**Background**

Our depots unload cartons from pallets onto conveyors by hand. The work is heavy and hard to staff at night. We, the depots' own automation team, want a wheeled two-armed robot that a remote operator guides, and that stands where a person stands now. We need 50 a year.

**Goals**

- Carry 11 kg on one arm at full reach, and 23 kg with both arms up to 700 mm ahead of the base's centre.
- Reach at least 900 mm from shoulder to fingertip.
- Take cartons whose centres lie 250 to 1,500 mm above the floor.
- Move a carton every 20 seconds.
- Drive at 1.2 m/s or more, and shift sideways along a pallet without turning.
- Work four hours between charges.
- Show the operator both hands and the carton.

**Constraints**

- Pallets measure 1,219 by 1,016 mm. Conveyors stand 750 to 900 mm high.
- The base stays within 720 by 720 mm. The whole robot passes under 2.2 m.
- Total mass is 150 kg, so that two people can push it away when it is dead.
- The supply on board is 48 V.
- Floors are flat, dry concrete. The air carries cardboard dust.
- People walk nearby. The robot must stop when someone comes close, when its own stop button is pressed, and when the operator's remote stop is pressed. A stop must never let the arms or a load drop.
- The cost to build is to stay under 30,000 dollars at this volume.
- The builder is a small machine shop with a fitting bench. It has 10,000 dollars for tooling in all, which rules out moulds for large covers, and its plastic printers take nothing longer than 350 mm.

**Design reasoning**

**What the carton asks of the arms**

I start with the load. With the palm's centre 912 mm from the shoulder, 11 kg asks 11 × 9.81 × 0.912 = 98 N m. The arm's own links add about 50. The elbow sees about 73 N m, and wrist pitch 11 × 9.81 × 0.178 = 19 N m plus the hand.

One large arm is the first idea. It needs 23 × 9.81 × 0.912 = 206 N m for the load alone, and must hold each carton by one face. Two arms can squeeze a carton or carry it from below, so I take two.

Fixed shoulders would save a lift. At 900 mm high they must reach 650 mm down to the lowest carton, which leaves √(912² − 650²) = 640 mm ahead with the arm dead straight and no bend left for setting the palm. So the shoulders ride on a column, from 645 to 1,745 mm. At the bottom, a carton centred at 250 mm is 395 mm below them, and the palm still reaches 820 mm ahead.

**Three wheels, and the price of them**

Two driven wheels with casters cannot move sideways. Four steered wheels can, but need suspension to stay on the floor and cost another drive. Three steered, driven wheels stand firm without it, so cost and the sideways move settle it. They stand at the front corners and in the tail.

The price is stability. The front wheels are only 39 mm ahead of the shoulders. The 23 kg battery goes as far back as the rear wheel allows, and the controller keeps to a load chart. A strain sensor reads the rear wheel's load: under 320 N the base only creeps, under 200 N the arms stop. Sideways, two sprung ball casters run 183 mm outside the wheels' line.

The hub motors give 15 N m each. Ramping 195 kg at 0.7 m/s² takes 137 N, or 3.9 N m a wheel. Steering scrub is at most 0.8 × 1,900 N × 0.016 m = 24 N m, even with everything on one wheel.

**One joint, thirteen times**

Complete actuators for every joint would strain the budget, and this shop turns metal well. I buy strain-wave gears, frameless motors and brakes, and build them into turned housings of two sizes:

- Large, at shoulder pitch and roll: 1.5 N m × 160 × 0.7 = 168 N m from the motor. The gear lasts at 151 N m and peaks at 261.
- Small, at arm twist, elbow, forearm twist and steering: 0.9 × 120 × 0.7 = 76 N m. The gear lasts at 75 and peaks at 117.

The small one is oversized for steering, but saves a third design. One driver board serves all thirteen joints and the three wheels. The brakes close by spring: 1.6 N m × 160 = 256 N m holds a shoulder. A crossed-roller bearing at each output takes the tilting load. Within the arm, twist asks the most of a small one, 108 N × 0.85 m = 92 N m plus the arm's share. A loaded wheel that skids sideways can ask more of its steering bearing. Both still have to be checked against the maker's limit. The harness runs through a 10 mm bore.

A 4 mm dowel clocks each link on its gear hub. It is pressed into the bare link and slides into the hub, so no press force passes through the rollers.

The wrists use four bought 25 N m actuators. Above the wrist, the links are milled 6061 aluminium frames under printed shells that carry nothing. With the load sideways, the forearm's two slotted cheeks bend as a frame. Even if one took all the shear, it would see only 108 N × 120 mm / 433 mm³ = 30 MPa beside its slot, where 6061-T6 yields at about 240, so stiffness and screw room set its size.

**Hands that go between cartons**

Suction needs a pump and clean board. I choose a flat palm of 8 mm aluminium with a 2 mm rubber pad, and a hinged jaw behind it. With the jaw swung open, the front 94 mm of palm slips behind a carton's flap or edge. The jaw's 10 N m gives 10 / 0.11 = 91 N at its tip.

Arm twist limits the squeeze: with the elbow bent square, 150 N near the pad's heel, 488 mm from the axis, takes 73 of its 75 N m. Wrist pitch, 138 mm away, gives 21 of its 25. Two palms just hold 14 kg at a friction of 0.46, so the pads' grip on dusty board must be measured. Heavier cartons are carried from below.

**Raising the shoulders**

A carton every 20 s leaves about two seconds for the 940 mm between the lift's slow end zones, hence 600 mm/s. A 20 mm ball screw with 20 mm lead would turn at 1,800 rpm, while a free length of 1.3 m whips near 1,500. Toothed belts have no such limit. I use two side by side. Their clamped teeth bear 1,300 N together, so one should hold the 604 N below at rest; the jerk when its twin snaps has to be worked out.

Carriage, arms and load come to about 78 kg. A 16.4 kg steel counterweight on two ropes leaves 61.6 × 9.81 = 604 N for the belts. The drive gives 880 N, so 276 N remains for friction and acceleration; without the weight it would be 115.

The carriage runs on two size 20 profile rails. With 23 kg held 807 mm ahead of them and the blocks 116 mm apart, the load adds 226 × 0.807 / 0.116 / 2 = 786 N a block. Even all 78 kg out there would give 2.7 kN, well below this size's rating of about 17. A single column, its top 1,975 mm above the floor, gives the whole stroke, so nothing telescopes.

**Made without moulds**

The column is an aluminium extrusion, whose one die must fit the tooling money. Its rail seats are milled afterwards against a 3 mm shoulder. Base plates are aluminium plate; skirts and column covers are folded sheet. The covers of arms, torso and head are printed with 2.5 mm walls. The upper arm's cover would be 377 mm long, so I part it into 260 and 117.

**Power, sight and stopping**

A 3.07 kWh, 48 V-class battery feeds the drives through a contactor. A separate 24 V rail keeps the encoders and logic alive through a stop. Power and data climb through a cable chain in the column.

The head pans and tilts on 3 N m servos; 1 kg held 100 mm off the axis needs 1. It carries a stereo camera and one camera at each side. Three laser scanners hang under the floor plate, one between each two wheels. At a stop, arms and lift brake at once, and the wheels ramp down before the contactor opens.

**Building and reaching it**

The floor plate comes first. The chassis plate follows with its steering, wheels, lift drive and boards already on it, then the deck and the column. Covers, battery and skirts go on next, then the torso and head, and last each arm from the shoulder outward. The battery slides out at the left behind a skirt, the torso's tray drops off its boards, and the elbow's hood comes off sideways.

**Against the brief**

- 11 kg at full reach: to be tested. I estimate 149 of 151 N m at the shoulder and 73 of 75 at the elbow, which is almost no margin, and a tipping safety of 2.5.
- 23 kg at 700 mm: drawn for 780 mm with an estimated tipping safety of 2.3, to be tested. At full stretch it would be 1.2, so the chart forbids it.
- Reach: met, 1,044 mm.
- Carton heights and conveyors: the reach covers them. In the lowest part of the lift the arms must swing clear of the base, so picking there is to be tested.
- Pallets: to be tested. 11 kg reaches past the middle from either side. For 23 kg the chart ends 465 mm past the base's front, short of the middle at 508, so those cartons must first be drawn forward.
- A carton every 20 s: to be tested. The lift creeps near both ends, so a full stroke takes about 5 s.
- Speed: met, 1.5 m/s. Sideways travel: met, as all three wheels steer 170° either way. Stopping from full speed takes 1.5² / (2 × 0.7) = 1.6 m, which the scanners' fields must cover. Outstretched hands lead the base by about 920 mm ahead and 1,000 mm sideways, and a carton centred on the palm juts past them once it is longer than 2 × (1,044 − 912) = 264 mm. One as long as a pallet juts out by (1,219 − 264) / 2 = 478 mm. Fields of 1.6 m would miss all that, so at full speed I set them to 1.6 + 1.0 + 0.5 = 3.1 m past the base's edge, plus 1.5 m for each second before the wheels begin to slow. That delay has to be measured before the robot drives near people.
- Four hours: to be tested. The battery allows 770 W on average.
- The operator's view: to be tested.
- Base: met, about 658 by 631 mm over the tyres as they steer. Height: met with the arms lowered, about 2,110 mm with the lift up and the head tilted back.
- 150 kg: missed. Base 43, reserve battery 0.3, battery 23, column 34, counterweight 16.4, carriage and head 15 and arms 40 add up to 172 kg. Without the counterweight it would still be 155, and the lift would have only 115 N to spare. So I ask you: may it weigh 172 kg if two people prove able to push it?
- Pushing it dead: a held button frees the wheel brakes while arms and lift stay braked. With the main battery alone, an empty one would leave the brakes shut, so a reserve battery of 20 Wh on the chassis plate feeds the release circuit. That takes about 60 W at most, 48 of them through the brakes' 2 A fuse, so the reserve lasts 20 minutes. The wheels have no trail, so each may need swivelling with a bar. To be tested at the higher mass, and with the main battery out.
- 48 V: met, by a 51.2 V battery of that class. Stop functions: to be tested, also with a squeezed carton as the brakes close. The scanners drawn name no safety rating, and need one for detecting people.
- Flat floors: needed, as the scanners hang 26 mm above the ground and a caster on a bump can take load off the rear wheel. Dust: to be tested, as two fans move air through open slots in the chest. These need a filter, which isn't in the model yet.
- Tooling and printer room: no moulds, and no printed piece over 350 mm. The extrusion die and the pads' knife dies are not costed.
- 30,000 dollars: not costed. Three wheels, two joint sizes, one driver board and printed covers serve it, but only a priced parts list can show it. Nor is 50 a year shown: that is 650 joint modules, and the shop's hours have yet to be added up.

design.py (build123d, millimetres) builds the pieces and their assembly, and ends with product, the parts list, where each made piece names the folder of its shop programs. Its other words: bodies: what moves as one, the first standing still; joins: how the copies of a body hold; joints: a tree, each at 0 in the pose drawn; flexible: thin and springy; stops: copies that meet at the end of a range; couples: gears, screws, belts and cables; rolls: how it runs on the floor; cables: drawn only; order: each copy with the way it comes from, and how far; show: about six seconds of the product at work; along: threaded on before the wire is fixed; carries: the load of its use; yearly: how many are made in a year; spec: the ratings, loads, sizes and flows of such a product; drives: what moves each axis; tools: tool points with their payload. Part 1 of 5:

FILE: design.py
"""Wheeled two-armed warehouse robot on a lift column. It faces -x; its left arm is on the side of -y."""

import math
from collections import defaultdict
from contextlib import contextmanager
from dataclasses import dataclass, replace
from functools import cache

from build123d import *


# ---------------------------------------------------------------- pose
LIFT = 1042                                 # height of the shoulder axis
LEFT_POSE = (14, 27, -31, 91, 2, 25, -9)    # A1 to A7, from the arm hanging straight
RIGHT_POSE = (-3, 17, -23, 101, 0, -13, -4)
PAN, TILT = -6, 36

# ---------------------------------------------------------------- ranges, from the arm hanging straight
LIFT_RANGE = (645, 1745)                    # the collar stops 25 above the foot housing, and creeps over the last 100
ARM_RANGES = ((-170, 170), (-15, 150), (-160, 160), (0, 140), (-160, 160), (-90, 90), (-60, 60))
SPREAD = (("pitch", -8), ("roll", 65))
JAW_OPEN, STEER_RANGE, PAN_RANGE, TILT_RANGE = 55, 170, 90, (-30, 70)

# ---------------------------------------------------------------- base
HALF, NOSE_CHAMFER = 305, 43
TAPER_X, TAIL_X, TAIL_HALF = 183, 332, 82
TRIM_T, TRIM_W, SKIRT_T = 5, 30, 2
SILL_Z, SILL_H, SILL_HALF = 50, 32, 110
RIM_Z, RIM_TOP, RIM_EDGE = 316, 347, 3
ARCH, TAIL_ARCH, ARCH_TOP, ARCH_R = 140, 125, 218, 26
FLOOR_Z, FLOOR_T = 62, 8
CHASSIS_Z, CHASSIS_T = ARCH_TOP, 10
DECK_Z, DECK_T = 335, 8
FLOOR_TOP, CHASSIS_TOP, DECK_TOP = FLOOR_Z + FLOOR_T, CHASSIS_Z + CHASSIS_T, DECK_Z + DECK_T
POST_D = 16
LOWER_POSTS = [(x, side * y) for x, y in ((-280, 70), (-145, 120), (180, 268)) for side in (-1, 1)]     # clear of the battery's way
UPPER_POSTS = [(x, side * y) for x, y in ((-287, 125), (-100, 287), (160, 280)) for side in (-1, 1)]
WHEELS = {"left": (-228, -228), "right": (-228, 228), "rear": (255, 0)}
TYRE_D, TYRE_W, HUB_D, HUB_W = 170, 62, 130, 76
FORK_IN, FORK_OUT, FORK_W, CROWN_Z, LEG_END = 55, 77, 54, 188, 56
AXLE_D, AXLE_FLATS, AXLE_SEAT = 16, 12, 8
TOMMY_D = 12.5                              # takes a bar that swivels the released wheel by hand
SKIDS, SKID_STUD, SKID_BALL = [(132, -260), (132, 260)], 7.5, 34
BATTERY, BATTERY_X = (250, 460, 142), 35    # as far back as the rear wheel allows
NOSE_SCANNER, TAIL_SCANNER, SCANNER_H = -270, (225, 170), 36    # under the floor plate, one between each two wheels, so that no wheel shades all three
HOUSING_TOP, HOUSING_HALF, HOUSING_FOOT, HOUSING_WALL = 542, 146, 360, 3
HOUSING_FACET = (55, 45)
HANDLE_X, HANDLE_SIZE, GUSSET_PITCH, GUSSET_T = 152, (124, 76), 56, 8

# ---------------------------------------------------------------- column and lift
COLUMN_FRONT, COLUMN_BACK, COLUMN_HALF, COVER_T = -5, 222, 121, 1.5
COLUMN_TOP, CAP_TOP, CAP_HIP = 1848, 1975, 6
SLOT_Y, SLOT_W, SLOT_TOP = 30, 11, 1795
BAR_SCREW_Y, BAR_SCREW_Z, BAR_SCREW_PITCH, BAR_SCREW_COUNT = 72, 540, 170, 8
BAR_Y, BAR_W, BAR_T, BAR_Z = 62, 30, 4, (370, 1785)                         # flat bars behind the front of the column
BROW_Z, BROW_HALF = 1742, 100
FOOT_T, HEAD_Z, HEAD_T = 15, 1820, 12
FOOT_TOP = DECK_TOP + FOOT_T
BEAM_FRONT, BEAM_BACK, BEAM_HALF, BEAM_WALL = 45, 150, 75, 2.5
RAIL_Y, RAIL_Z, RAIL_PITCH, RAIL_HOLES = 56, 455, 60, 23                    # profile rail size 20
RAIL_W, RAIL_H, RAIL_END, GUIDE_H = 20, 17.5, 20, 30
RAIL_SHOULDER = 3                           # left standing when the rails' seats are milled
BLOCK_Z = (-108, 8)
SLIDE_X, SLIDE_T, SLIDE_HALF, SLIDE_Z = 3, 12, 78, (-150, 50)
PULLEY_X, PULLEY_Z, IDLER_Z = 47, 281, 1866
PULLEY_TEETH, BELT_PITCH, BELT_W, BELT_T, PULLEY_R = 32, 5, 15, 2, 24.9     # HTD 5M
BELT_Y, TAKE_UP = 8.5, 10                   # two belts side by side, either of which holds the loaded carriage
BULKHEAD_Y, BULKHEAD_T = 21, 16
ROPE_Y, SHEAVE_X, SHEAVE_Z, SHEAVE_R, SHEAVE_W = 87, 94, 1795, 106, 14
WEIGHT_X, WEIGHT_SIZE, WEIGHT_TOP = 186, (60, 190, 200), 1570
ROD_X, ROD_Y, ROD_SEAT, ROD_END_ROOM = 180, 50, 6, 0.8
ROD_D, ROD_WALL, BUSH_D, BUSH_L = 22, 1.5, 25, 20
BUFFER_X, BUFFER_Y, BUFFER_H = 9, 56, 25
SLOW_ZONES = (100, 60)                      # the slide covers a limit switch this far before each buffer
SENSOR_Y, SENSOR_Z = 29, (LIFT_RANGE[0] + SLIDE_Z[0] + SLOW_ZONES[0], LIFT_RANGE[1] + SLIDE_Z[1] - SLOW_ZONES[1])
CHAIN_Y, CHAIN_W, CHAIN_T, CHAIN_R, CHAIN_Z = -97, 28, 18, 45, 1080

# ---------------------------------------------------------------- torso, about the shoulder axis
TORSO_X = -189
BACK_X, BACK_T = 154, 12
WEB_Z, WEB_T = (-98, 45), 8
CHEEK_Y, CHEST_X, CHEST_T = 130, -60, 5
COLLAR_HALF, COLLAR_Z, COLLAR_BACK, COLLAR_T = 130, (-78, 56), 420, 2
COLLAR_GAP, COLLAR_SCREW_Z = (-28, 36), (-69, -53, -37, 46)
BOX_HALF, BOX_DEPTH, BOX_Z, BOX_T = 88, 92, (-78, 265), 1.5
WALL = 2.5                                  # printed shells
# x, half width, bottom, top of the side, top, half width of the top, corner radius
TORSO_ROWS = ((-103, 118, -54, 38, 56, 88, 14), (-98, 135, -66, 48, 70, 92, 17), (-86, 145, -71, 56, 88, 90, 18), (-65, 149, -72, 64, 112, 86, 18),
              (-40, 149, -72, 70, 132, 82, 18), (0, 149, -72, 74, 144, 80, 18), (35, 149, -72, 72, 126, 86, 18), (80, 149, -72, 68, 84, 110, 16),
              (120, 149, -72, 66, 77, 116, 14), (166, 149, -72, 66, 76, 116, 14))
STOP_Z, STOP_X, STOP_RECESS = 14, -85, (92, 72)
CHEST_SCREW_Y, CHEST_SCREW_Z, CHEST_VENT_Y, CHEST_VENT_Z = 117, (-40, 40), 78, 4

# ---------------------------------------------------------------- neck and head
NECK_X, NECK_Z, NECK_ARM_T, NECK_R = -12, 56, 8, 54
TILT_X, TILT_Z = -52, 232
SERVO_D, SERVO_L, BRACKET_T, NECK_POST_T = 46, 44, 3, 6
# x, half width, bottom, top
HEAD_ROWS = ((66, 32, 28, 58), (62, 50, 17, 70), (48, 72, 3, 85), (22, 90, -9, 95), (-12, 98, -14, 99), (-55, 98, -14, 96), (-95, 94, -11, 88), (-120, 90, -8, 82))
VISOR_SIZE, VISOR_Z, VISOR_T = (162, 68), 39, 2
EAR_X, EAR_Z, EAR_Y, EAR_D = 8, 58, 91, 20
THROAT_HALF, LIP_X, LIP_Z = 56, (-72, 45), -24
HEAD_PLATE_Z, CAMERA_X = 70, -86

# ---------------------------------------------------------------- arm, drawn as the left one hanging straight
SHOULDER_Y, UPPER_ARM, ELBOW_OFFSET, FOREARM, WRIST = 265, 384, 130, 350, 78
BEAM_Y, BEAM_T, BEAM_R = 160, 22, 46
SHOULDER_COVER_Y, SHOULDER_COVER_H = (151, 191), 52
POD_X, POD_SEAM, POD_BACK, POD_R, POD_BOTTOM = 203, 312, 330, 60, -188
BLOCK_R, BLOCK_TOP, BLOCK_SPLIT, BLOCK_BOTTOM, BLOCK_CROWN = 60, 58, -48, -73, 50
CRADLE_HALF, CRADLE_TOP, TWIST_Z, FLANGE_T = 52, -25, -59, 14
ARM_HALF, ARM_TOP, ARM_OUT, ARM_SPLIT, ARM_IN, ARM_EDGE = 68, -75, -55, 40, 62, 26
ARM_SCREW_X, ARM_SCREW_Z, ARM_VENT_Z = 50, (-102, -249, -360), -262
ARM_SEAM = -335                             # the whole shell is longer than the printer's room
SPAR_TOP, SPAR_HALF, SPAR_RIB, SPAR_Y = -90, 57, 12, 48
ELBOW_R, ELBOW_BACK, ELBOW_FRONT, ELBOW_RING = 58, 90, -72, -88
ELBOW_POD = (64, 96, 110)
ELBOW_PLATE_Y, ELBOW_PLATE_T = 67, 12
FORE_HALF, FORE_TOP, FORE_END, FORE_OUT, FORE_SPLIT, FORE_IN = 60, -90, -390, -53, 28, 55
FORE_NOTCH, FORE_EAR = -308, -33
CHEEK_X, CHEEK_T, CHEEK_R, CHEEK_TOP, CHEEK_IN = 38, 10, 26, -93, 40
WRIST_R, ACTUATOR_D, ACTUATOR_L, HORN_D = 35, 62, 55, 42
PALM_Y, PALM_T, PAD_T, HAND_HALF, HAND_TIP, HAND_BACK = 30, 8, 2, 50, -232, -37
JAW_Y, JAW_Z, JAW_SERVO_HALF, PLATE_T = -10, -122, 24, 3


# ---------------------------------------------------------------- joint modules: output toward +z, mounting face at z = 0
@dataclass(frozen=True)
class Size:
    name: str
    d: float            # outside
    pilot: float        # locates the module in its link
    hub: float          # locates the next link
    race: float         # pitch circle of the output bearing's rollers
    case_circle: float
    case_screw: int
    case_length: int
    hub_circle: float
    hub_screw: int
    hub_length: int
    hub_grip: float
    gear: float         # length of the reducer behind the mounting face
    cup: float          # flexspline
    stator: float
    rotor: float
    stack: float
    ratio: int

    @property
    def iron(self):
        return -self.gear - WEB - END_TURN - 1

    @property
    def rear(self):
        return self.iron - self.stack - END_TURN - 1 - SPIGOT

    @property
    def shield(self):
        return self.rear - SHIELD_T

    @property
    def board(self):
        return self.shield - BRAKE_ROOM

    @property
    def rings(self):
        return self.board + RING_GAP

    @property
    def circlip(self):
        return -self.gear - WEB + JOURNAL_W

    @property
    def groove(self):
        return self.circlip + CIRCLIP_T - CIRCLIP_GROOVE[1], self.circlip + CIRCLIP_T


SEAT_T, OUTPUT, SPIGOT, FIT, CLOSE_FIT, LEAD = 10, 14, 2, 0.04, 0.02, 0.5
WEB, END_TURN, SHIELD_T, BRAKE_ROOM, CAP_ROOM = 11, 4, 7, 20, 11
BRAKE_D, BRAKE_L, BOARD_D, BOARD_T, BOARD_CIRCLE = 52, 12, 68, 1.6, 60
TUBE_D, TUBE_BORE, TUBE_FLANGE = 14, 10, (15.5, 1.5)
TUBE_JOURNAL, TUBE_BEARING_OUT, TUBE_BEARING_W = 12, 18, 4          # bearing 6701, sealed
SHAFT_BORE, SHAFT_TAIL, SHAFT_END, JOURNAL, ROTOR_SEAT = 14.5, 16.5, 18, 20, 23
DISC_L, TAIL_L = 6.5, 5                     # the shaft's seats behind the end shield: for the brake disc, then for the encoder hub
SHAFT_FLAT = 8.4                            # from the axis; drives the wave generator and the brake disc
JOURNAL_OUT, JOURNAL_W = 32, 7              # bearing 6804
JOURNAL_FIT, JOURNAL_SEAT = JOURNAL + 0.01, JOURNAL_OUT - 0.02      # k5, ground; N7
JOURNAL_LIP, RETAINER_D, RETAINER_T, RETAINER_CIRCLE = 29, 44, 1.5, 38
RETAINER_NIP = 0.05                         # the front bearing stands so far out of its seat, so that its retainer presses on it
CIRCLIP_T, CIRCLIP_GROOVE = 1.2, (19, 1.3)  # DIN 471 for a shaft of 20
FLOATING_SEAT, WAVE_GAP = JOURNAL_OUT + 0.02, 0.6                   # G6: the rear bearing slides, with a wave washer behind it
LEAD_WAY, LEAD_BUNDLE = 7.5, 6.5            # three phase leads of 3 mm, with the thermistor's two between them
LEAD_R = 29.5
RING_GAP = 1.3                              # from the board to the encoder rings: 0.9 of sensor and 0.4 of air
MOTOR_RING, OUTPUT_RING = (30, 44.5), 29
MOTOR_RING_T, OUTPUT_RING_T, OUTPUT_RING_HUB = 3.5, 2, 2.5
PIN_D, PIN_L, PIN_PLAY = 5, 16, 0.05        # in the frames' butt joints
DOWEL_D, DOWEL_L, CABLE_BORE = 4, 10, 16
DOWEL_SEAT, DOWEL_HOLE, DOWEL_DEPTH = DOWEL_D - 0.02, DOWEL_D + 0.1, DOWEL_L / 2 + 1        # a hub's dowel, m6: tight in the link, free in the hub
LARGE = Size("Large", 110, 86, 66, 76, 99, 5, 40, 50, 6, 20, 10, 24, 81, 94, 52, 18, 160)
SMALL = Size("Small", 90, 72, 52, 62, 82, 4, 35, 38, 5, 16, 8, 19, 63, 76, 42, 13, 120)
POWER_BOARD, SPACER_H, GROMMET_D = (140, 90), 8, 25
SOCKET_R, IN_ANGLE, OUT_ANGLE, MOTOR_ANGLE, BRAKE_ANGLE = 25, 195, 300, 60, 262      # the driver board's sockets and lead pads
BRANCH_PADS, BRANCH_ANGLE, BRANCH_PITCH = (27, -14), 245, 4.8
HALL_ANGLE, PHASE_OUT, PHASE_PITCH = 155, 28, 12
DRIVE_SOCKETS = [(17.5 * k, 30) for k in range(-3, 4)]      # 48 V outlets of the power board; the torso board has five of them
LIFT_OUTLET, PLANE_SPLIT = DRIVE_SOCKETS[4], -19.5
BASE_SOCKETS, TORSO_SOCKETS = ({name: (x, -37) for name, x in row} for row in (
    (("battery", -44), ("trunk", -20), ("safety", 12), ("converter", 44)),
    (("computer", -50), ("radio", -36), ("left fan", -24), ("trunk", -4), ("right fan", 24), ("CAN", 46))))
STOP_SOCKETS = [(x, -2) for x in (20, 33, 46)]              # the loop from the safety controller; in series on it, the button and the radio
SUPPLY_LUGS, TRUNK_LUGS = ([(x, y) for y in (1, -13)] for x in (-60, 60))        # plus, minus

# ---------------------------------------------------------------- screws; cap screws are class 12.9, and every machine screw gets medium threadlocker
PITCH = {3: 0.5, 4: 0.7, 5: 0.8, 6: 1, 8: 1.25}
CLEARANCE = {3: 3.4, 3.5: 3.9, 4: 4.5, 5: 5.5, 6: 6.6, 8: 9}
COUNTERBORE = {3: 6.5, 3.5: 7.5, 4: 8.2, 5: 9.5, 6: 11, 8: 14}
CLINCH = {3: (4.2, 6.3, 1.5), 4: (5.4, 7.9, 2)}     # shank, body, height
CAP_HEAD = {3: 5.5, 4: 7, 5: 8.5, 6: 10, 8: 13}
CAP, BUTTON, SUNK, TAPPING = "Cap screw", "Button screw", "Countersunk screw", "Tapping screw"
CUT, KEEP = Mode.SUBTRACT, Mode.INTERSECT
UP, DOWN, FRONT, BACK, LEFT, RIGHT = (0, 0, 1), (0, 0, -1), (-1, 0, 0), (1, 0, 0), (0, -1, 0), (0, 1, 0)
FAR = 500
HERE = Location()


# ================================================================ sketches and features
def rounded(corners):
    """A sketch through corners (u, v) or (u, v, radius)."""
    with BuildSketch() as sketch:
        with BuildLine():
            ends = []
            for before, corner, after in zip([corners[-1], *corners], corners, [*corners[1:], corners[0]]):
                at = Vector(corner[:2])
                if len(corner) == 2 or corner[2] <= 0:
                    ends.append((at, at))
                    continue
                back, on = (Vector(before[:2]) - at).normalized(), (Vector(after[:2]) - at).normalized()
                half = math.radians(back.get_angle(on)) / 2
                start, end = (at + way * (corner[2] / math.tan(half)) for way in (back, on))
                ThreePointArc(start, at + (back + on).normalized() * (corner[2] / math.sin(half) - corner[2]), end)
                ends.append((start, end))
            for (_, start), (end, _) in zip(ends, [*ends[1:], ends[0]]):
                if (end - start).length > 1e-6:
                    Line(start, end)
        make_face()
    return sketch.sketch


def oblong(u0, u1, v0, v1, radius=0):
    return [(u0, v0, radius), (u1, v0, radius), (u1, v1, radius), (u0, v1, radius)]


def both_sides(half):
    """The outline of which half lies at positive u."""
    return [*half, *((-u, *rest) for u, *rest in reversed(half))]


def shifted(before, at, after, by):
    """A corner of a line moved to its left."""
    normals = [(Vector(b[:2]) - Vector(a[:2])).normalized().rotate(Axis.Z, 90) for a, b in ((before, at), (at, after)) if a and b]
    mean = sum(normals[1:], normals[0]).normalized()
    moved = Vector(at[:2]) + mean * (by / mean.dot(normals[0]))
    return moved.X, moved.Y


def turns_left(before, at, after):
    return (at[0] - before[0]) * (after[1] - at[1]) > (at[1] - before[1]) * (after[0] - at[0])


def inset(corners, by):
    """An outline drawn in by so much all round."""
    if sum(a[0] * b[1] - a[1] * b[0] for a, b in zip(corners, [*corners[1:], corners[0]])) < 0:
        corners = corners[::-1]
    return [(*shifted(a, b, c, by), b[2] + (-by if turns_left(a, b, c) else by) if len(b) > 2 and b[2] else 0)
            for a, b, c in zip([corners[-1], *corners], corners, [*corners[1:], corners[0]])]


def folded(path, thickness, radius):
    """The section of a sheet that lies to the left of path."""
    near, far = [], []
    for a, b, c in zip([None, *path], path, [*path[1:], None]):
        radii = (0, 0) if not (a and c) else (radius + thickness, radius) if turns_left(a, b, c) else (radius, radius + thickness)
        near.append((*b[:2], radii[0]))
        far.append((*shifted(a, b, c, thickness), radii[1]))
    return near + far[::-1]


def across(axis, at):
    """The sketch plane across an axis: (y, z) across x, (x, z) across y, (x, y) across z."""
    return {"x": Plane.YZ.offset(at), "y": Plane.XZ.offset(-at), "z": Plane.XY.offset(at)}[axis]


def slab(axis, corners, start, end, mode=Mode.ADD):
    """Extrudes an outline along an axis."""
    extrude(across(axis, start) * rounded(corners), end - start, dir={"x": BACK, "y": RIGHT, "z": UP}[axis], mode=mode)


def brick(x0, x1, y0, y1, z0, z1, mode=Mode.ADD):
    slab("z", oblong(x0, x1, y0, y1), z0, z1, mode)


def rods(spots, d, start, end, mode=Mode.ADD):
    """Cylinders along the z of each place."""
    with Locations(*[at * Pos(0, 0, (start + end) / 2) for at in spots]):
        Cylinder(d / 2, abs(end - start), mode=mode)


def rod(axis, centre, d, start, end, mode=Mode.ADD):
    u, v = centre
    rods({"x": facing(BACK, (0, u, v)), "y": facing(RIGHT, (u, 0, v)), "z": facing(UP, (u, v, 0))}[axis], d, start, end, mode)


def turned(profile, at=HERE, mode=Mode.ADD):
    """Revolves corners (radius, z) about the z of a place."""
    revolve(at * (Plane.XZ * rounded(profile)), Plane(at).location.z_axis, mode=mode)


def bore(at, d, depth):
    """A seat below the face z = 0 of a place, with its lead-in."""
    turned([(0, 0), (d / 2 + LEAD, 0), (d / 2, -LEAD), (d / 2, -depth), (0, -depth)], at, CUT)


def vents(at, columns, rows, size=(2, 16), pitch=(5, 21), depth=20):
    """A group of cooling slots round the z of a place."""
    with Locations(at):
        with GridLocations(*pitch, columns, rows):
            Box(*size, 2 * depth, mode=CUT)


def facing(way, *points):
    """Places whose z points that way."""
    return tuple(Plane(point, x_dir=RIGHT if abs(way[0]) > 0.9 else Vector(BACK) - Vector(way) * way[0], z_dir=way).location for point in points)


def circle_of(d, count, z, start=0, way=UP):
    return facing(way, *((d / 2 * math.cos(a), d / 2 * math.sin(a), z) for a in (math.radians(start + 360 * k / count) for k in range(count))))


def reflected(at):
    """A place on the other side of the robot."""
    plane = Plane(at)
    return Plane(*(Vector(v.X, -v.Y, v.Z) for v in (plane.origin, plane.x_dir, plane.z_dir))).location


def eased(rows, count):
    """Rows at even steps, on curves through the given ones that never overshoot them."""
    steps = [math.dist(a, b) for a, b in zip(rows, rows[1:])]
    rates = [[(v - u) / h for u, v in zip(a, b)] for a, b, h in zip(rows, rows[1:], steps)]
    slopes = [rates[0], *([2 * p * q / (p + q) if p * q > 0 else 0 for p, q in zip(a, b)] for a, b in zip(rates, rates[1:])), rates[-1]]
    for i in range(count):
        s, k = i * sum(steps) / (count - 1), 0
        while k < len(steps) - 1 and s > steps[k]:
            s, k = s - steps[k], k + 1
        t, h = s / steps[k], steps[k]
        yield [(1 + 2 * t) * (1 - t) ** 2 * a + t * (1 - t) ** 2 * h * p + t * t * (3 - 2 * t) * b + t * t * (t - 1) * h * q
               for a, b, p, q in zip(rows[k], rows[k + 1], slopes[k], slopes[k + 1])]


@dataclass(frozen=True, eq=False)
class Screws:
    """A set of screws. Each place lies under a head, z pointing out; grip is the way from there to the threaded piece."""
    size: float
    length: float
    grip: float
    spots: tuple
    kind: str = CAP

    def moved(self, at):
        return replace(self, spots=tuple(at * spot for spot in self.spots))

    def clear(self, sink=0):
        """Clearance holes, and room for the heads."""
        rods(self.spots, CLEARANCE[self.size], -self.grip, 0, CUT)
        if self.kind == SUNK:
            for at in self.spots:
                turned([(0, 0), (1.12 * self.size, 0), (0, -1.12 * self.size)], at, CUT)
        elif sink:
            rods(self.spots, COUNTERBORE[self.size], 0, sink, CUT)

    def tap(self):
        """Threads two pitches past the tips, drilled two pitches further; pilot holes for tapping screws."""
        if self.kind == TAPPING:
            return rods(self.spots, 0.8 * self.size, -self.length - 2, -self.grip, CUT)
        pitch = PITCH[self.size]
        rods(self.spots, self.size, -self.length - 2 * pitch, -self.grip, CUT)
        rods(self.spots, self.size - pitch, -self.length - 4 * pitch, -self.grip, CUT)

    def nut_holes(self, sheet):
        rods(self.spots, CLINCH[self.size][0], -self.grip - sheet, -self.grip, CUT)

    def nuts(self, sheet):
        """The places of clinch nuts on the far side of a sheet."""
        return [(self.size, at * Pos(0, 0, -self.grip - sheet) * Rot(180, 0, 0)) for at in self.spots]

    def bosses(self, skin, height):
        """Pillars in a shell, from the frame out to the skin."""
        with BuildPart() as pillars:
            rods(self.spots, COUNTERBORE[self.size] + 4, -self.grip, height)
            add(skin, mode=KEEP)
        add(pillars.part)
        self.clear(height + WALL)

    def threads(self):
        return [{"male": False, "d": self.size, "pitch": PITCH[self.size], "from": point(at, (0, 0, -self.grip)),
                 "to": point(at, (0, 0, -self.length - 2 * PITCH[self.size]))} for at in self.spots]


@dataclass(frozen=True, eq=False)
class Pins:
    """Dowels across a butt joint. Each place lies in the joint's face, z pointing out of the piece that they are pressed into."""
    spots: tuple
    d: float = PIN_D
    length: float = PIN_L

    def moved(self, at):
        return replace(self, spots=tuple(at * spot for spot in self.spots))

    def ream(self):
        rods(self.spots, self.d, -self.length / 2 - 3, 0, CUT)

    def clear(self, depth):
        rods(self.spots, self.d + PIN_PLAY, 0, depth, CUT)


def point(at, local=(0, 0, 0)):
    return [round(v, 4) for v in (at * Pos(*local)).position]


def heading(at, way):
    return [round(v, 6) for v in (at * Pos(*way)).position - at.position]


def thread(d, pitch, start, end, male=True):
    return [{"male": male, "d": d, "pitch": pitch, "from": [0, 0, start], "to": [0, 0, end]}]


@cache
def make_screw(kind, size, length):
    with BuildPart() as screw:
        r = size / 2
        tip = [(0, -length), (0.77 * r, -length), (r, 0.23 * r - length)]
        if kind == CAP:
            head, top = [(r, 0), (CAP_HEAD[size] / 2, 0), (CAP_HEAD[size] / 2, 0.9 * size), (CAP_HEAD[size] / 2 - 0.1 * size, size)], size
        elif kind == SUNK:
            head, top = [(r, -0.62 * size), (1.12 * size, 0)], 0
        elif kind == BUTTON:
            head, top = [(r, 0), (0.95 * size, 0), (0.95 * size, 0.08 * size), (0.86 * size, 0.22 * size), (0.39 * size, 0.55 * size)], 0.55 * size
        else:
            head, top = [(r, 0), (0.94 * size, 0), (0.94 * size, 0.45 * size), (0.6 * size, 0.83 * size)], 0.83 * size
        turned([*tip, *head, (0, top)])
        with BuildSketch(Plane.XY.offset(top)):
            RegularPolygon((0.4 if kind == CAP else 0.31) * size, 6, major_radius=False)
        extrude(amount=-0.4 * size, mode=CUT)
    return screw.part


@cache
def make_clinch_nut(size):
    with BuildPart() as nut:
        shank, body, height = CLINCH[size]
        turned([(size / 2, -0.9), (shank / 2, -0.9), (shank / 2, 0), (body / 2, 0), (body / 2, height), (size / 2, height)])
    return nut.part


@cache
def make_ring(inside, outside, width):
    """A bearing's ring, a washer, a bush or a length of tube."""
    with BuildPart() as ring:
        turned(oblong(inside / 2, outside / 2, 0, width))
    return ring.part


def handed(part, side):
    """The left piece as drawn, or its mirror image."""
    if side == "Left":
        return part
    with BuildPart() as other:
        mirror(part, Plane.XZ)
    return other.part


# ================================================================ joint module
def case_screws(size):
    sunk = SEAT_T - size.case_screw
    return Screws(size.case_screw, size.case_length, sunk + size.gear, circle_of(size.case_circle, 6, sunk, 30))


def hub_screws(size):
    return Screws(size.hub_screw, size.hub_length, size.hub_grip, circle_of(size.hub_circle, 6, OUTPUT + size.hub_grip, 30))


def hub_pin(size):
    """It clocks a link on a module's hub. It is pressed half its length into the bare link, so that no press force reaches the reducer."""
    return Pins(facing(DOWN, (-size.hub_circle / 2, 0, OUTPUT)), DOWEL_D, DOWEL_L)


def cap_screws(size):
    return Screws(3, 16, SHIELD_T - SPIGOT + 3, circle_of(size.d - 7, 4, size.shield + SPIGOT - 3, 45, DOWN))


def reducer_screws(size):
    """They keep the reducer on its housing until the module is bolted into a link."""
    return Screws(3, size.gear + 1, size.gear - 5, circle_of(size.case_circle, 2, -5))


def brake_screws(size):
    return Screws(3, 12, 7, circle_of(45, 3, size.shield - 7, 60, DOWN))


RETAINER_SCREWS = Screws(3, 6, RETAINER_T, circle_of(RETAINER_CIRCLE, 3, -RETAINER_T, 90, DOWN), BUTTON)


def polar(r, angle):
    return r * math.cos(math.radians(angle)), r * math.sin(math.radians(angle))


def module_seat(size, at):
    """In the link that carries a module: its pilot bore and counterbored bolt circle."""
    bore(at * Rot(180, 0, 0), size.pilot, SEAT_T)
    replace(case_screws(size), grip=SEAT_T - size.case_screw).moved(at).clear(size.case_screw)


def module_coupling(size, at, thickness):
    """In the link that a module turns: pilot recess, reamed dowel seat, bolt circle and cable bore."""
    bore(at * Pos(0, 0, OUTPUT - SPIGOT) * Rot(180, 0, 0), size.hub, SPIGOT)
    rods(hub_pin(size).moved(at).spots, DOWEL_SEAT, -DOWEL_DEPTH, 0, CUT)
    rods([at], CABLE_BORE, OUTPUT, OUTPUT + thickness, CUT)
    hub_screws(size).moved(at).clear(thickness - size.hub_grip)


def rollers(size, gap):
    """The section of the crossed rollers."""
    r, z, half = size.race / 2, 3, 3.5 + gap
    return [(r - half, z), (r, z - half), (r + half, z), (r, z + half)]


@cache
def make_output_outer(size):
    with BuildPart() as ring:
        r, seal, pilot, cup, end = size.race / 2 - 0.95, size.hub / 2 + 5.05, (size.pilot - FIT) / 2, size.cup / 2 + 0.5, 8 - size.gear
        turned([(r, 7.5), (seal, 7.5), (seal, SEAT_T), (pilot - LEAD, SEAT_T), (pilot, SEAT_T - LEAD), (pilot, 0), (size.d / 2, 0), (size.d / 2, end), (cup, end), (cup, -2.7), (r, -2.7)])
        turned(rollers(size, 0.05), mode=CUT)
        case_screws(size).clear()
        reducer_screws(size).clear(5)
    return ring.part


@cache
def make_output_seal(size):
    with BuildPart() as seal:
        r = size.hub / 2
        turned([(r + 2, 7.5), (r + 5.05, 7.5), (r + 5.05, SEAT_T), (r, SEAT_T), (r, 9), (r + 2, 9)])
    return seal.part


@cache
def make_output_inner(size):
    with BuildPart() as ring:
        r, race, hole = (size.hub - FIT) / 2, size.race / 2 - 1, (TUBE_D + CLOSE_FIT) / 2
        turned([(hole, -2), (race, -2), (race, 7), (r, 7), (r, OUTPUT - LEAD), (r - LEAD, OUTPUT), (hole, OUTPUT)])
        turned(rollers(size, 0))
        rods(hub_pin(size).spots, DOWEL_HOLE, 0, DOWEL_DEPTH, CUT)
        hub_screws(size).tap()
    return ring.part


@cache
def make_dowel_pin(d, length):
    with BuildPart() as pin:
        rod("z", (0, 0), d, 0, length)
        chamfer(pin.edges().filter_by(GeomType.CIRCLE), 0.4)
    return pin.part


@cache
def make_flexspline(size):
    # round, without its teeth and the screws that hold it to the inner ring
    with BuildPart() as cup:
        r = size.cup / 2
        turned([(8, -2), (16, -2), (16, -3.2), (r, -3.2), (r, -size.gear), (r - 0.8, -size.gear), (r - 0.8, -4), (16, -4), (16, -6), (8, -6)])
    return cup.part


@cache
def make_circular_spline(size):
    with BuildPart() as ring:
        r, pilot, z = size.cup / 2 + 0.05, (size.pilot - FIT) / 2, -size.gear
        turned([(r, z + 8), (size.d / 2, z + 8), (size.d / 2, z), (pilot, z), (pilot, z - 1.5), (r, z - 1.5)])
        case_screws(size).clear()
        reducer_screws(size).clear()
    return ring.part


@cache
def make_wave_generator(size):
    with BuildPart() as plug:
        r, z = size.cup / 2 - 0.85, -size.gear
        turned(oblong(SHAFT_END / 2, r, z + 0.5, z + 8.5))
        brick(-5, 5, SHAFT_FLAT + FIT, 10, z + 0.5, z + 8.5)
        turned(oblong(r - 5, r - 1.5, z + 7, z + 8.5), mode=CUT)
    return plug.part


@cache
def make_joint_housing(size):
    with BuildPart() as housing:
        z, r, iron = -size.gear, size.d / 2, size.stator / 2
        web, lip = z - WEB + RETAINER_NIP, JOURNAL_LIP / 2
        turned([(size.pilot / 2 + LEAD, z), (r - LEAD, z), (r, z - LEAD), (r, size.rear + LEAD), (r - LEAD, size.rear), (iron + LEAD, size.rear), (iron, size.rear + LEAD),
                (iron, size.iron), (iron - 4, size.iron), (iron - 4, web), (JOURNAL_SEAT / 2 + LEAD, web), (JOURNAL_SEAT / 2, web + LEAD),
                (JOURNAL_SEAT / 2, size.circlip), (lip, size.circlip), (lip, z - SPIGOT), (size.pilot / 2, z - SPIGOT), (size.pilot / 2, z - LEAD)])
        for screws in (case_screws, reducer_screws, cap_screws):
            screws(size).tap()
        RETAINER_SCREWS.moved(Pos(0, 0, z - WEB)).tap()
    return housing.part


@cache
def make_bearing_retainer():
    # with the circlip, it takes the wave generator's thrust toward the rear; its three flats let it out through the stator
    with BuildPart() as retainer:
        with BuildSketch():
            Circle(RETAINER_D / 2)
            RegularPolygon(RETAINER_CIRCLE / 2, 3, major_radius=False, rotation=90, mode=KEEP)
            Circle(JOURNAL_LIP / 2, mode=CUT)
        extrude(amount=-RETAINER_T)
        RETAINER_SCREWS.clear()
    return retainer.part


@cache
def make_circlip():
    with BuildPart() as clip:
        r = CIRCLIP_GROOVE[0] / 2
        with BuildSketch():
            with Locations((0, -0.6)):
                Circle(r + 2)
            with Locations((-3, r + 1.5), (3, r + 1.5)):
                Circle(2)
                Circle(1, mode=CUT)
            Circle(r, mode=CUT)
            with Locations((0, r)):
                Rectangle(2.4, 8, mode=CUT)
        extrude(amount=CIRCLIP_T)
    return clip.part


@cache
def make_stator(size):
    with BuildPart() as stator:
        inner, outer = size.rotor / 2 + 0.5, (size.stator - FIT) / 2
        turned(oblong(inner, outer, size.iron - size.stack, size.iron))
        turned(oblong(inner + 1.5, outer - 5, size.iron - size.stack - END_TURN, size.iron + END_TURN, 2))
    return stator.part


@cache
def make_rotor(size):
    with BuildPart() as rotor:
        turned(oblong(ROTOR_SEAT / 2, size.rotor / 2, size.iron - size.stack, size.iron))
    return rotor.part


@cache
def make_rotor_shaft(size):
    with BuildPart() as shaft:
        nose, front, rear, neck = 8.5 - size.gear, -size.gear - WEB, size.rear + SPIGOT, size.shield - DISC_L
        end, journal, seat, lead = (SHAFT_END - FIT) / 2, JOURNAL_FIT / 2, (ROTOR_SEAT - FIT) / 2, 0.3
        stub, tail = (SHAFT_TAIL - CLOSE_FIT) / 2, neck - TAIL_L
        turned([(SHAFT_BORE / 2, nose), (end - lead, nose), (end, nose - lead), (end, nose - 8), (journal - lead, nose - 8), (journal, nose - 8 - lead), (journal, front),
                (seat, front), (seat, size.iron + 3), (seat + 1, size.iron + 3), (seat + 1, size.iron), (seat, size.iron), (seat, rear + lead), (seat - lead, rear), (journal, rear),
                (journal, size.shield + lead), (journal - lead, size.shield), (end, size.shield), (end, neck), (stub, neck), (stub, tail + lead), (stub - lead, tail), (SHAFT_BORE / 2, tail)])
        turned(oblong(CIRCLIP_GROOVE[0] / 2, seat, *size.groove), mode=CUT)
        for start, stop in ((nose - 8, nose), (neck, size.shield)):
            brick(-end, end, SHAFT_FLAT, end, start, stop, CUT)
    return shaft.part


def balls(gap):
    """The section of a rotor bearing's balls, as one with its outer ring"""
    r, z, half = (JOURNAL + JOURNAL_OUT) / 4, JOURNAL_W / 2, 1.75 + gap
    return oblong(r - half, r + half, z - half, z + half, half - 0.25)


@cache
def make_rotor_bearing_inner():
    with BuildPart() as ring:
        turned(oblong(JOURNAL / 2, JOURNAL / 2 + 1.9, 0, JOURNAL_W))
        turned(balls(0.05), mode=CUT)
    return ring.part


@cache
def make_rotor_bearing_outer():
    with BuildPart() as ring:
        turned(oblong(JOURNAL / 2 + 2.15, JOURNAL_OUT / 2, 0, JOURNAL_W))
        turned(balls(0))
    return ring.part


@cache
def make_end_shield(size):
    with BuildPart() as shield:
        front, spigot, seat = size.rear + SPIGOT, (size.stator - FIT) / 2, FLOATING_SEAT / 2
        step, rim, floor = BOARD_D / 2 + 0.45, size.shield + SPIGOT, front - JOURNAL_W - WAVE_GAP
        turned([(seat + LEAD, front), (spigot - LEAD, front), (spigot, front - LEAD), (spigot, size.rear), (size.d / 2, size.rear), (size.d / 2, rim),
                (step, rim), (step, size.shield + LEAD), (step - LEAD, size.shield), (JOURNAL_LIP / 2, size.shield), (JOURNAL_LIP / 2, floor), (seat, floor), (seat, front - LEAD)])
        cap_screws(size).clear()
        brake_screws(size).tap()
        Screws(3, 6, 0, circle_of(BOARD_CIRCLE, 3, size.shield, 0, DOWN)).tap()
        rod("z", polar(LEAD_R, -MOTOR_ANGLE), LEAD_WAY, size.shield, front, CUT)  # for the motor leads
    return shield.part


@cache
def make_joint_brake():
    with BuildPart() as brake:
        turned(oblong(11.5, BRAKE_D / 2, -BRAKE_L, 0))
        turned(oblong(11.5, 19, -4.6, -1.9), mode=CUT)
        brake_screws(SMALL).moved(Pos(0, 0, -SMALL.shield)).clear(BRAKE_L)
    return brake.part


@cache
def make_brake_disc():
    with BuildPart() as disc:
        turned(oblong(SHAFT_END / 2, 11, 0.5 - DISC_L, 0))
        brick(-4, 4, SHAFT_FLAT + FIT, 10, 0.5 - DISC_L, 0)
        turned(oblong(10, 18.5, -4.5, -2))
    return disc.part


@cache
def make_encoder_hub():
    # on the rotor shaft's tail, about the rings' face: it carries the motor's ring outside and the cable tube's bearing inside, which floats in it
    with BuildPart() as hub:
        front, rear = BRAKE_ROOM - RING_GAP - DISC_L, OUTPUT_RING_HUB
        floor, back, lead = rear + TUBE_BEARING_W + 0.5, MOTOR_RING_T + 2.2, 0.3
        hole, seat, pilot = SHAFT_TAIL / 2, (TUBE_BEARING_OUT + CLOSE_FIT) / 2, (MOTOR_RING[0] - CLOSE_FIT) / 2
        turned([(hole + lead, front), (11, front), (11, back), (19, back), (19, MOTOR_RING_T), (pilot, MOTOR_RING_T), (pilot, rear + lead), (pilot - lead, rear),
                (seat + lead, rear), (seat, rear + lead), (seat, floor), (hole, floor), (hole, front - lead)])
    return hub.part


@cache
def make_output_encoder_ring():
    with BuildPart() as ring:
        hole = TUBE_JOURNAL / 2
        turned([(hole, 0), (OUTPUT_RING / 2, 0), (OUTPUT_RING / 2, OUTPUT_RING_T), (6.8, OUTPUT_RING_T), (6.8, OUTPUT_RING_HUB), (hole, OUTPUT_RING_HUB)])
    return ring.part


@cache
def make_cable_tube(size):
    # Its flange and its shoulder set the output ring's gap. The bearing beside that ring centres it, and shuts the reducer's grease in.
    with BuildPart() as tube:
        hole, journal, body, seat, lead = TUBE_BORE / 2, (TUBE_JOURNAL - CLOSE_FIT) / 2, TUBE_D / 2 - 0.2, TUBE_D / 2, 0.3
        flange, top, shoulder = TUBE_FLANGE[0] / 2, OUTPUT + TUBE_FLANGE[1], size.rings + OUTPUT_RING_HUB + TUBE_BEARING_W
        turned([(hole, size.rings + 0.7), (hole + 0.4, size.rings), (journal - lead, size.rings), (journal, size.rings + lead), (journal, shoulder), (body, shoulder),
                (body, -3), (seat, -2), (seat, OUTPUT), (flange, OUTPUT), (flange, top), (hole, top)])
    return tube.part


DRIVER_HOLES = circle_of(BOARD_CIRCLE, 3, 0)
PHASE_PADS = [tuple(Vector(PHASE_OUT, k * PHASE_PITCH).rotate(Axis.Z, MOTOR_ANGLE))[:2] for k in (-1, 0, 1)]
TAIL_PADS = [polar(SOCKET_R + 4, port + angle) for port in (IN_ANGLE, OUT_ANGLE) for angle in (-6, 6)]      # plus and minus, in and out


@cache
def make_driver_board():
    with BuildPart() as board:
        turned(oblong(TUBE_D / 2, BOARD_D / 2, 0, BOARD_T))
        rods(DRIVER_HOLES, 3.2, 0, BOARD_T, CUT)
        rods([Pos(*at) for at in TAIL_PADS], 3, 0, BOARD_T, CUT)
        rods([Pos(*at) for at in PHASE_PADS], 2.15, 0, BOARD_T, CUT)
        rods([Pos(*BRANCH_PADS) * Pos(*polar(side * BRANCH_PITCH / 2, BRANCH_ANGLE)) for side in (-1, 1)], 1.6, 0, BOARD_T, CUT)
    return board.part


@cache
def make_joint_cap(size):
    with BuildPart() as cap:
        r, rim, end = BOARD_D / 2 + 0.5, size.shield + SPIGOT, size.board - CAP_ROOM
        turned([(r + LEAD, rim), (size.d / 2, rim), (size.d / 2, rim - 3), (r + 1.5, rim - 3), (r + 1.5, end + LEAD), (r + 1.5 - LEAD, end),
                (31, end), (31, end + 1.5), (r, end + 1.5), (r, rim - LEAD)])
        cap_screws(size).clear()
    return cap.part


# ================================================================ base
PLAN = [(-HALF, NOSE_CHAMFER - HALF), (NOSE_CHAMFER - HALF, -HALF), (TAPER_X, -HALF), (TAIL_X, -TAIL_HALF),
        (TAIL_X, TAIL_HALF), (TAPER_X, HALF), (NOSE_CHAMFER - HALF, HALF), (-HALF, HALF - NOSE_CHAMFER)]
SKIRT_PLAN = inset(PLAN, TRIM_T)
PLATE_PLAN = [(x, y, 6) for x, y, _ in inset(PLAN, TRIM_T + SKIRT_T)]
TAPER = (Vector(PLAN[3]) - Vector(PLAN[2])).normalized()
TAPER_OUT = tuple(TAPER.rotate(Axis.Z, -90))
QUARTER_TURN = Rot(0, 0, -90)               # from the left front corner to the right one
RIM_SCREW_Z, ARCH_SCREW_Z, SILL_SCREW_Z = DECK_Z + 3.5, CHASSIS_Z + 5.5, FLOOR_Z + FLOOR_T / 2


def on_taper(y, z=0, plan=PLAN):
    """The point of the left tapered side that lies y from the middle."""
    return Vector(*plan[2][:2], z) + TAPER * ((-y - plan[2][1]) / TAPER.Y)


def trim_screws(z, front=(), side=(), taper=(), tail=()):
    """Screws through a trim and the skirt into a plate's edge, on both halves of the base."""
    spots = (facing(FRONT, *((-HALF, -y, z) for y in front)) + facing(LEFT, *((x, -HALF, z) for x in side))
             + facing(TAPER_OUT, *(on_taper(y, z) for y in taper)) + facing(BACK, *((TAIL_X, -y, z) for y in tail)))
    return Screws(4, 16, TRIM_T + SKIRT_T, spots + tuple(map(reflected, spots)), BUTTON)


RIM_SCREWS = trim_screws(RIM_SCREW_Z, (90, 200), (-200, -40, 60), (240,), (50,))
ARCH_SCREWS = trim_screws(ARCH_SCREW_Z, (200,), (-200,), (), (50,))
SILL_SCREWS = trim_screws(SILL_SCREW_Z, (70, 125), (-125, -70, 70, 150), (210, 140))
FLOOR_POST_SCREWS = Screws(6, 20, FLOOR_T, facing(DOWN, *((x, y, FLOOR_Z) for x, y in LOWER_POSTS)))
LOWER_POST_SCREWS = Screws(6, 20, CHASSIS_T, facing(UP, *((x, y, CHASSIS_TOP) for x, y in LOWER_POSTS)))
UPPER_POST_SCREWS = Screws(6, 20, CHASSIS_T, facing(DOWN, *((x, y, CHASSIS_Z) for x, y in UPPER_POSTS)), BUTTON)
DECK_SCREWS = Screws(6, 20, DECK_T, facing(UP, *((x, y, DECK_TOP) for x, y in UPPER_POSTS)), SUNK)
BATTERY_SCREWS = Screws(6, 16, FLOOR_T, facing(DOWN, *((BATTERY_X + x, y, FLOOR_Z) for x in (-105, 105) for y in (-210, 210))))
BULKHEAD_X = (10, 165)
BULKHEAD_SPOTS = [(x, side * (BULKHEAD_Y + BULKHEAD_T / 2)) for x in BULKHEAD_X for side in (-1, 1)]
BULKHEAD_SCREWS = Screws(8, 20, 4, facing(DOWN, *((x, y, CHASSIS_TOP - 4) for x, y in BULKHEAD_SPOTS)))
COLUMN_BOLTS = Screws(8, 40, FOOT_T + DECK_T, facing(UP, *((x, y, FOOT_TOP) for x, y in BULKHEAD_SPOTS)))
FOOT_BOLTS = Screws(8, 25, FOOT_T, facing(UP, *((x, y, FOOT_TOP) for x in (20, 140) for y in (-100, 100))))
STEER_SEATS = {name: Pos(x, y, CHASSIS_TOP) * Rot(180, 0, 180 * (x > 0)) for name, (x, y) in WHEELS.items()}
BELT_WAY = oblong(PULLEY_X - 31, PULLEY_X + 31, -18, 18, 6)
RISER_X = 114                               # where the trunk cables rise inside the column's beam
RISER_WAY = oblong(RISER_X - 20, RISER_X + 14, -68, 68, 10)

# electrics on the chassis plate
POWER_BOARD_AT = Pos(-110, 0, CHASSIS_TOP + SPACER_H) * Rot(0, 0, 90)
WHEEL_DRIVERS_AT = {name: Pos(x, y, CHASSIS_TOP + SPACER_H) * Rot(0, 0, angle) for name, (x, y, angle) in {"left": (-110, -160, 90), "right": (-110, 160, -90), "rear": (215, -115, 180)}.items()}
POWER_BOARD_HOLES = facing(UP, *((x * (POWER_BOARD[0] / 2 - 5), y * (POWER_BOARD[1] / 2 - 5), 0) for x in (-1, 1) for y in (-1, 1)))
CONTACTOR_AT, FUSE_AT, PRECHARGE_AT, CONVERTER_AT, RESERVE_AT = (Pos(x, y, CHASSIS_TOP) for x, y in ((10, -110), (10, -210), (10, -255), (-225, 0), (-38, 275)))
RESERVE_H = 70                              # the reserve battery opens the wheels' brakes when the main one is empty
SAFETY_X, SAFETY_Y, SAFETY_SIZE = -35, 160, (100, 45, 45)
SAFETY_AT = Pos(SAFETY_X, SAFETY_Y, CHASSIS_TOP) * Rot(0, 0, 90)
SCANNERS_AT = [Plane((x, y, FLOOR_Z), x_dir=along, z_dir=DOWN).location
               for x, y, along in ((NOSE_SCANNER, 0, RIGHT), *((TAIL_SCANNER[0], side * TAIL_SCANNER[1], (TAPER.X, -side * TAPER.Y, 0)) for side in (-1, 1)))]
SCANNER_WAY_X = 178                         # where the tail scanners' cables drop through both plates
LOAD_SENSOR_AT, LOAD_SENSOR_H = Pos(206, -60, CHASSIS_TOP), 12      # reads the strain that the rear wheel's load puts into the plate
UNIT_SCREWS, SAFETY_SCREWS = (Screws(4, 10, 3, facing(UP, (-x, 0, 3), (x, 0, 3))) for x in (36, SAFETY_SIZE[0] / 2 + 7))


def spacer_studs(at, holes):
    """The studs of the spacers under a board."""
    return Screws(3, 6, 0, tuple(at * hole * Pos(0, 0, -SPACER_H) for hole in holes))


@cache
def make_floor_plate():
    # carries the battery
    with BuildPart() as plate:
        slab("z", PLATE_PLAN, FLOOR_Z, FLOOR_TOP)
        for side in (-1, 1):
            slab("z", oblong(-FAR, 4 - ARCH, side * (ARCH - 4), side * FAR, 12), FLOOR_Z, FLOOR_TOP, CUT)
            slab("z", oblong(BATTERY_X - 85, BATTERY_X + 85, side * 20, side * 225, 20), FLOOR_Z, FLOOR_TOP, CUT)
            slab("z", oblong(155, SCANNER_WAY_X + 7, side * 148, side * 245, 10), FLOOR_Z, FLOOR_TOP, CUT)
        slab("z", oblong(155, FAR, -TAIL_ARCH - 3, TAIL_ARCH + 3, 30), FLOOR_Z, FLOOR_TOP, CUT)
        slab("z", oblong(-245, -130, -100, 100, 20), FLOOR_Z, FLOOR_TOP, CUT)
        FLOOR_POST_SCREWS.clear()
        BATTERY_SCREWS.clear()
        SILL_SCREWS.tap()
        Screws(8, SKID_STUD, 0, facing(DOWN, *((x, y, FLOOR_Z) for x, y in SKIDS))).tap()
        for at in SCANNERS_AT:
            UNIT_SCREWS.moved(at).tap()
    return plate.part


@cache
def make_chassis_plate():
    # carries the wheel modules, the lift drive and the electrics
    with BuildPart() as plate:
        slab("z", PLATE_PLAN, CHASSIS_Z, CHASSIS_TOP)
        for window in (oblong(-5, 160, 55, 268, 20), oblong(70, 160, -268, -55, 20), oblong(-272, -160, 45, 165, 20), oblong(-272, -160, -165, -45, 20), oblong(-55, 45, -185, -145, 15),
                       oblong(-165, -72, 208, 268, 15), oblong(-165, -72, -268, -208, 15), oblong(180, 255, 62, 150, 20), oblong(30, 145, -14, 14, 12)):
            slab("z", window, CHASSIS_Z, CHASSIS_TOP, CUT)
        for side in (-1, 1):
            rod("z", (SCANNER_WAY_X, side * TAIL_SCANNER[1]), CABLE_BORE, CHASSIS_Z, CHASSIS_TOP, CUT)
        for seat in STEER_SEATS.values():
            module_seat(SMALL, seat)
        LOWER_POST_SCREWS.clear()
        UPPER_POST_SCREWS.clear()
        BULKHEAD_SCREWS.clear(CHASSIS_T)
        ARCH_SCREWS.tap()
        spacer_studs(POWER_BOARD_AT, POWER_BOARD_HOLES).tap()
        for at in WHEEL_DRIVERS_AT.values():
            spacer_studs(at, DRIVER_HOLES).tap()
        for at in (CONTACTOR_AT, FUSE_AT, PRECHARGE_AT, CONVERTER_AT, RESERVE_AT, LOAD_SENSOR_AT):
            UNIT_SCREWS.moved(at).tap()
        SAFETY_SCREWS.moved(SAFETY_AT).tap()
    return plate.part

@cache
def make_deck_plate():
    with BuildPart() as plate:
        slab("z", PLATE_PLAN, DECK_Z, DECK_TOP)
        slab("z", BELT_WAY, DECK_Z, DECK_TOP, CUT)
        slab("z", RISER_WAY, DECK_Z, DECK_TOP, CUT)
        slab("z", oblong(232, 300, -70, 70, 20), DECK_Z, DECK_TOP, CUT)
        for side, turn in ((-1, HERE), (1, RIGHT_HANDLE)):
            slab("z", oblong(15, 108, side * 130, side * 275, 15), DECK_Z, DECK_TOP, CUT)
            for y0, y1 in ((6, 130), (142, 270)):
                slab("z", oblong(-272, -25, side * y0, side * y1, 25), DECK_Z, DECK_TOP - 3, CUT)
            GUSSET_SCREWS.moved(turn).tap()
        DECK_SCREWS.clear()
        COLUMN_BOLTS.clear()
        FOOT_BOLTS.tap()
        RIM_SCREWS.tap()
        for at in CLEATS_AT:
            CLEAT_SCREWS.moved(at).tap()
    return plate.part


@cache
def make_post(length):
    with BuildPart() as post:
        rod("z", (0, 0), POST_D, 0, length)
        Screws(6, 12, 0, facing(DOWN, (0, 0, 0)) + facing(UP, (0, 0, length))).tap()
    return post.part


def skirt(path, bottom):
    slab("z", folded(path, SKIRT_T, TRIM_T - SKIRT_T), bottom, DECK_TOP)
    for screws in (RIM_SCREWS, ARCH_SCREWS, SILL_SCREWS):
        screws.clear()


@cache
def make_front_skirt():
    with BuildPart() as panel:
        skirt([(TRIM_T - HALF, ARCH), (TRIM_T - HALF, -ARCH)], SILL_Z + 4)
    return panel.part


@cache
def make_corner_skirt():
    with BuildPart() as panel:
        skirt([(TRIM_T - HALF, -ARCH - 0.5), *SKIRT_PLAN[:2], (-ARCH - 0.5, TRIM_T - HALF)], ARCH_TOP)
    return panel.part


@cache
def make_side_skirt(side):
    with BuildPart() as panel:
        skirt([(-ARCH, TRIM_T - HALF), SKIRT_PLAN[2], tuple(on_taper(TAIL_ARCH + 1, plan=SKIRT_PLAN))], SILL_Z + 4)
    return handed(panel.part, side)


@cache
def make_tail_skirt():
    with BuildPart() as panel:
        x, y, _ = on_taper(TAIL_ARCH + 0.5, plan=SKIRT_PLAN)
        skirt([(x, y), *SKIRT_PLAN[3:5], (x, -y)], ARCH_TOP)
    return panel.part


TRIM_PLAN = [(x, y, 2 * TRIM_T) for x, y in PLAN]       # bent hot round the skirt's corners
ARCH_END, ARCH_ROUND = TAIL_ARCH + TRIM_W - 5, ARCH_R - 6


def trim_band(bottom, top):
    slab("z", TRIM_PLAN, bottom, top)
    slab("z", inset(TRIM_PLAN, TRIM_T), bottom, top, CUT)


def square_cut(side, y, corners, mode):
    """Cuts square through the trim of a tapered side. corners: (toward the tail from where it lies y from the middle, height)."""
    face = Plane(on_taper(y), x_dir=TAPER, z_dir=TAPER_OUT)
    wall = extrude(face * rounded(corners), 2 * TRIM_T, both=True, mode=Mode.PRIVATE)
    add(wall if side < 0 else wall.mirror(Plane.XZ), mode=mode)


@cache
def rim():
    """The whole rim; it covers the deck's edge as far back as the column's foot."""
    with BuildPart() as ring:
        slab("z", TRIM_PLAN, DECK_TOP, RIM_TOP)
        slab("z", inset(PLAN, TRIM_W), DECK_TOP, RIM_TOP, CUT)
        fillet(ring.faces().sort_by(Axis.Z)[-1].edges(), RIM_EDGE)
        brick(COLUMN_FRONT - 0.5, FAR, -FAR, FAR, DECK_TOP, RIM_TOP, CUT)
        trim_band(RIM_Z, DECK_TOP)
        RIM_SCREWS.clear()
    return ring.part


@cache
def make_rim(x0, x1, y0, y1, side="Left"):
    # in lengths that fit the printer
    with BuildPart() as length:
        add(rim())
        brick(x0, x1, y0, y1, RIM_Z, RIM_TOP, KEEP)
    return handed(length.part, side)


@cache
def make_side_rim(side):
    with BuildPart() as length:
        add(rim())
        brick(COLUMN_FRONT, FAR, -FAR, 10 - TAIL_ARCH, RIM_Z, RIM_TOP, KEEP)
        square_cut(-1, TAIL_ARCH, oblong(-0.3, 50, 0, FAR), CUT)
    return handed(length.part, side)


@cache
def make_tail_rim():
    with BuildPart() as length:
        add(rim())
        brick(0, FAR, -TAIL_ARCH - 10, TAIL_ARCH + 10, RIM_Z, RIM_TOP, KEEP)
        for side in (-1, 1):
            square_cut(side, TAIL_ARCH, oblong(-50, 0, 0, FAR), CUT)
    return length.part


@cache
def make_wheel_arch():
    with BuildPart() as arch:
        trim_band(SILL_Z, ARCH_TOP + TRIM_W)
        frame = [(-FAR, 0), (TRIM_W - ARCH, 0), (TRIM_W - ARCH, ARCH_TOP + TRIM_W, ARCH_R), (-FAR, ARCH_TOP + TRIM_W)]
        slab("x", frame, -FAR, 0, KEEP)
        slab("y", frame, -FAR, 0, KEEP)
        brick(-FAR, -ARCH, -FAR, -ARCH, 0, ARCH_TOP, CUT)
        ARCH_SCREWS.clear()
        SILL_SCREWS.clear()
    return arch.part


@cache
def make_tail_arch():
    with BuildPart() as arch:
        trim_band(SILL_Z, ARCH_TOP + TRIM_W)
        brick(0, FAR, -ARCH_END - 10, ARCH_END + 10, 0, FAR, KEEP)
        brick(0, FAR, 10 - TAIL_ARCH, TAIL_ARCH - 10, 0, ARCH_TOP, CUT)
        for side in (-1, 1):
            square_cut(side, TAIL_ARCH + 3, oblong(0, 50, 0, ARCH_TOP), CUT)
            square_cut(side, ARCH_END + 3, [(-50, 0), (0, 0), (0, ARCH_TOP + TRIM_W, ARCH_ROUND), (30, ARCH_TOP + TRIM_W), (30, FAR), (-50, FAR)], CUT)
        ARCH_SCREWS.clear()
        SILL_SCREWS.clear()
    return arch.part


@cache
def make_sill():
    with BuildPart() as sill:
        brick(0.3 - SILL_HALF, SILL_HALF - 0.3, -HALF, TRIM_T - HALF, SILL_Z, SILL_Z + SILL_H)
        SILL_SCREWS.clear()
    return sill.part


@cache
def make_corner_sill():
    with BuildPart() as sill:
        trim_band(SILL_Z, SILL_Z + SILL_H)
        brick(SILL_HALF, FAR, -FAR, 10 - ARCH_END, 0, FAR, KEEP)
        square_cut(-1, ARCH_END + 3, oblong(-0.3, 50, 0, FAR), CUT)
        SILL_SCREWS.clear()
    return sill.part


# ---------------------------------------------------------------- housings at the column's foot
HOUSING_EDGE = HALF - TRIM_T - 0.5
HOUSING_SECTION = both_sides([(HOUSING_EDGE, 0), (HOUSING_EDGE, HOUSING_FOOT, 5), (HOUSING_HALF, HOUSING_TOP, 5)])
SLOPE = math.degrees(math.atan2(HOUSING_TOP - HOUSING_FOOT, HOUSING_EDGE - HOUSING_HALF))
ON_SLOPE = Pos(HANDLE_X, -HOUSING_HALF, HOUSING_TOP) * Rot(SLOPE, 0, 0)         # z out of the left slope, -y down it
FACET = math.degrees(math.atan2(HOUSING_FACET[1], HOUSING_FACET[0]))
ON_FACET = Pos(COLUMN_FRONT + HOUSING_FACET[0] / 2, -HOUSING_HALF + 3, HOUSING_TOP - HOUSING_FACET[1] / 2) * Rot(0, -FACET, 0)
GUSSET_X = (HANDLE_X - GUSSET_PITCH / 2, HANDLE_X + GUSSET_PITCH / 2)
HANDLE_SCREWS = Screws(4, 16, HOUSING_WALL + 2, facing(UP, *((x - HANDLE_X, -32, 2) for x in GUSSET_X)), BUTTON)
HANDLE_BOLT = Screws(4, 10, HOUSING_WALL + 2, facing(UP, (0, -42, 2)), BUTTON)
CLEAT = (32, 14, 12)                        # along the wall, high, deep
CLEAT_Z = DECK_TOP + CLEAT[1] / 2
HOUSING_SCREWS = Screws(4, 10, HOUSING_WALL, facing(LEFT, *((x, -HOUSING_EDGE, CLEAT_Z) for x in (60, 160)))
                        + facing(TAPER_OUT, *(on_taper(y, CLEAT_Z, inset(PLAN, HALF - HOUSING_EDGE)) for y in (200, 105))), BUTTON)
CLEATS_AT = [spot * Pos(0, 0, -HOUSING_WALL) for at in HOUSING_SCREWS.spots for spot in (at, reflected(at) * Rot(0, 0, 180))]
CLEAT_SCREWS = Screws(3, 20, CLEAT[1], facing(RIGHT, *((x, CLEAT[1] / 2, -CLEAT[2] / 2) for x in (-10, 10))))
GUSSET_TOE = DECK_TOP + 8
GUSSET_SCREWS = Screws(4, 16, GUSSET_TOE - DECK_TOP, facing(UP, *((x, y, GUSSET_TOE) for x in GUSSET_X for y in (-136, -273))))
RELEASE_AT = facing(BACK, (TAIL_X - HALF + HOUSING_EDGE, -55, 450))[0]          # the brake release button, within reach of the handles
RIGHT_HANDLE = Pos(2 * HANDLE_X, 0) * Rot(0, 0, 180)
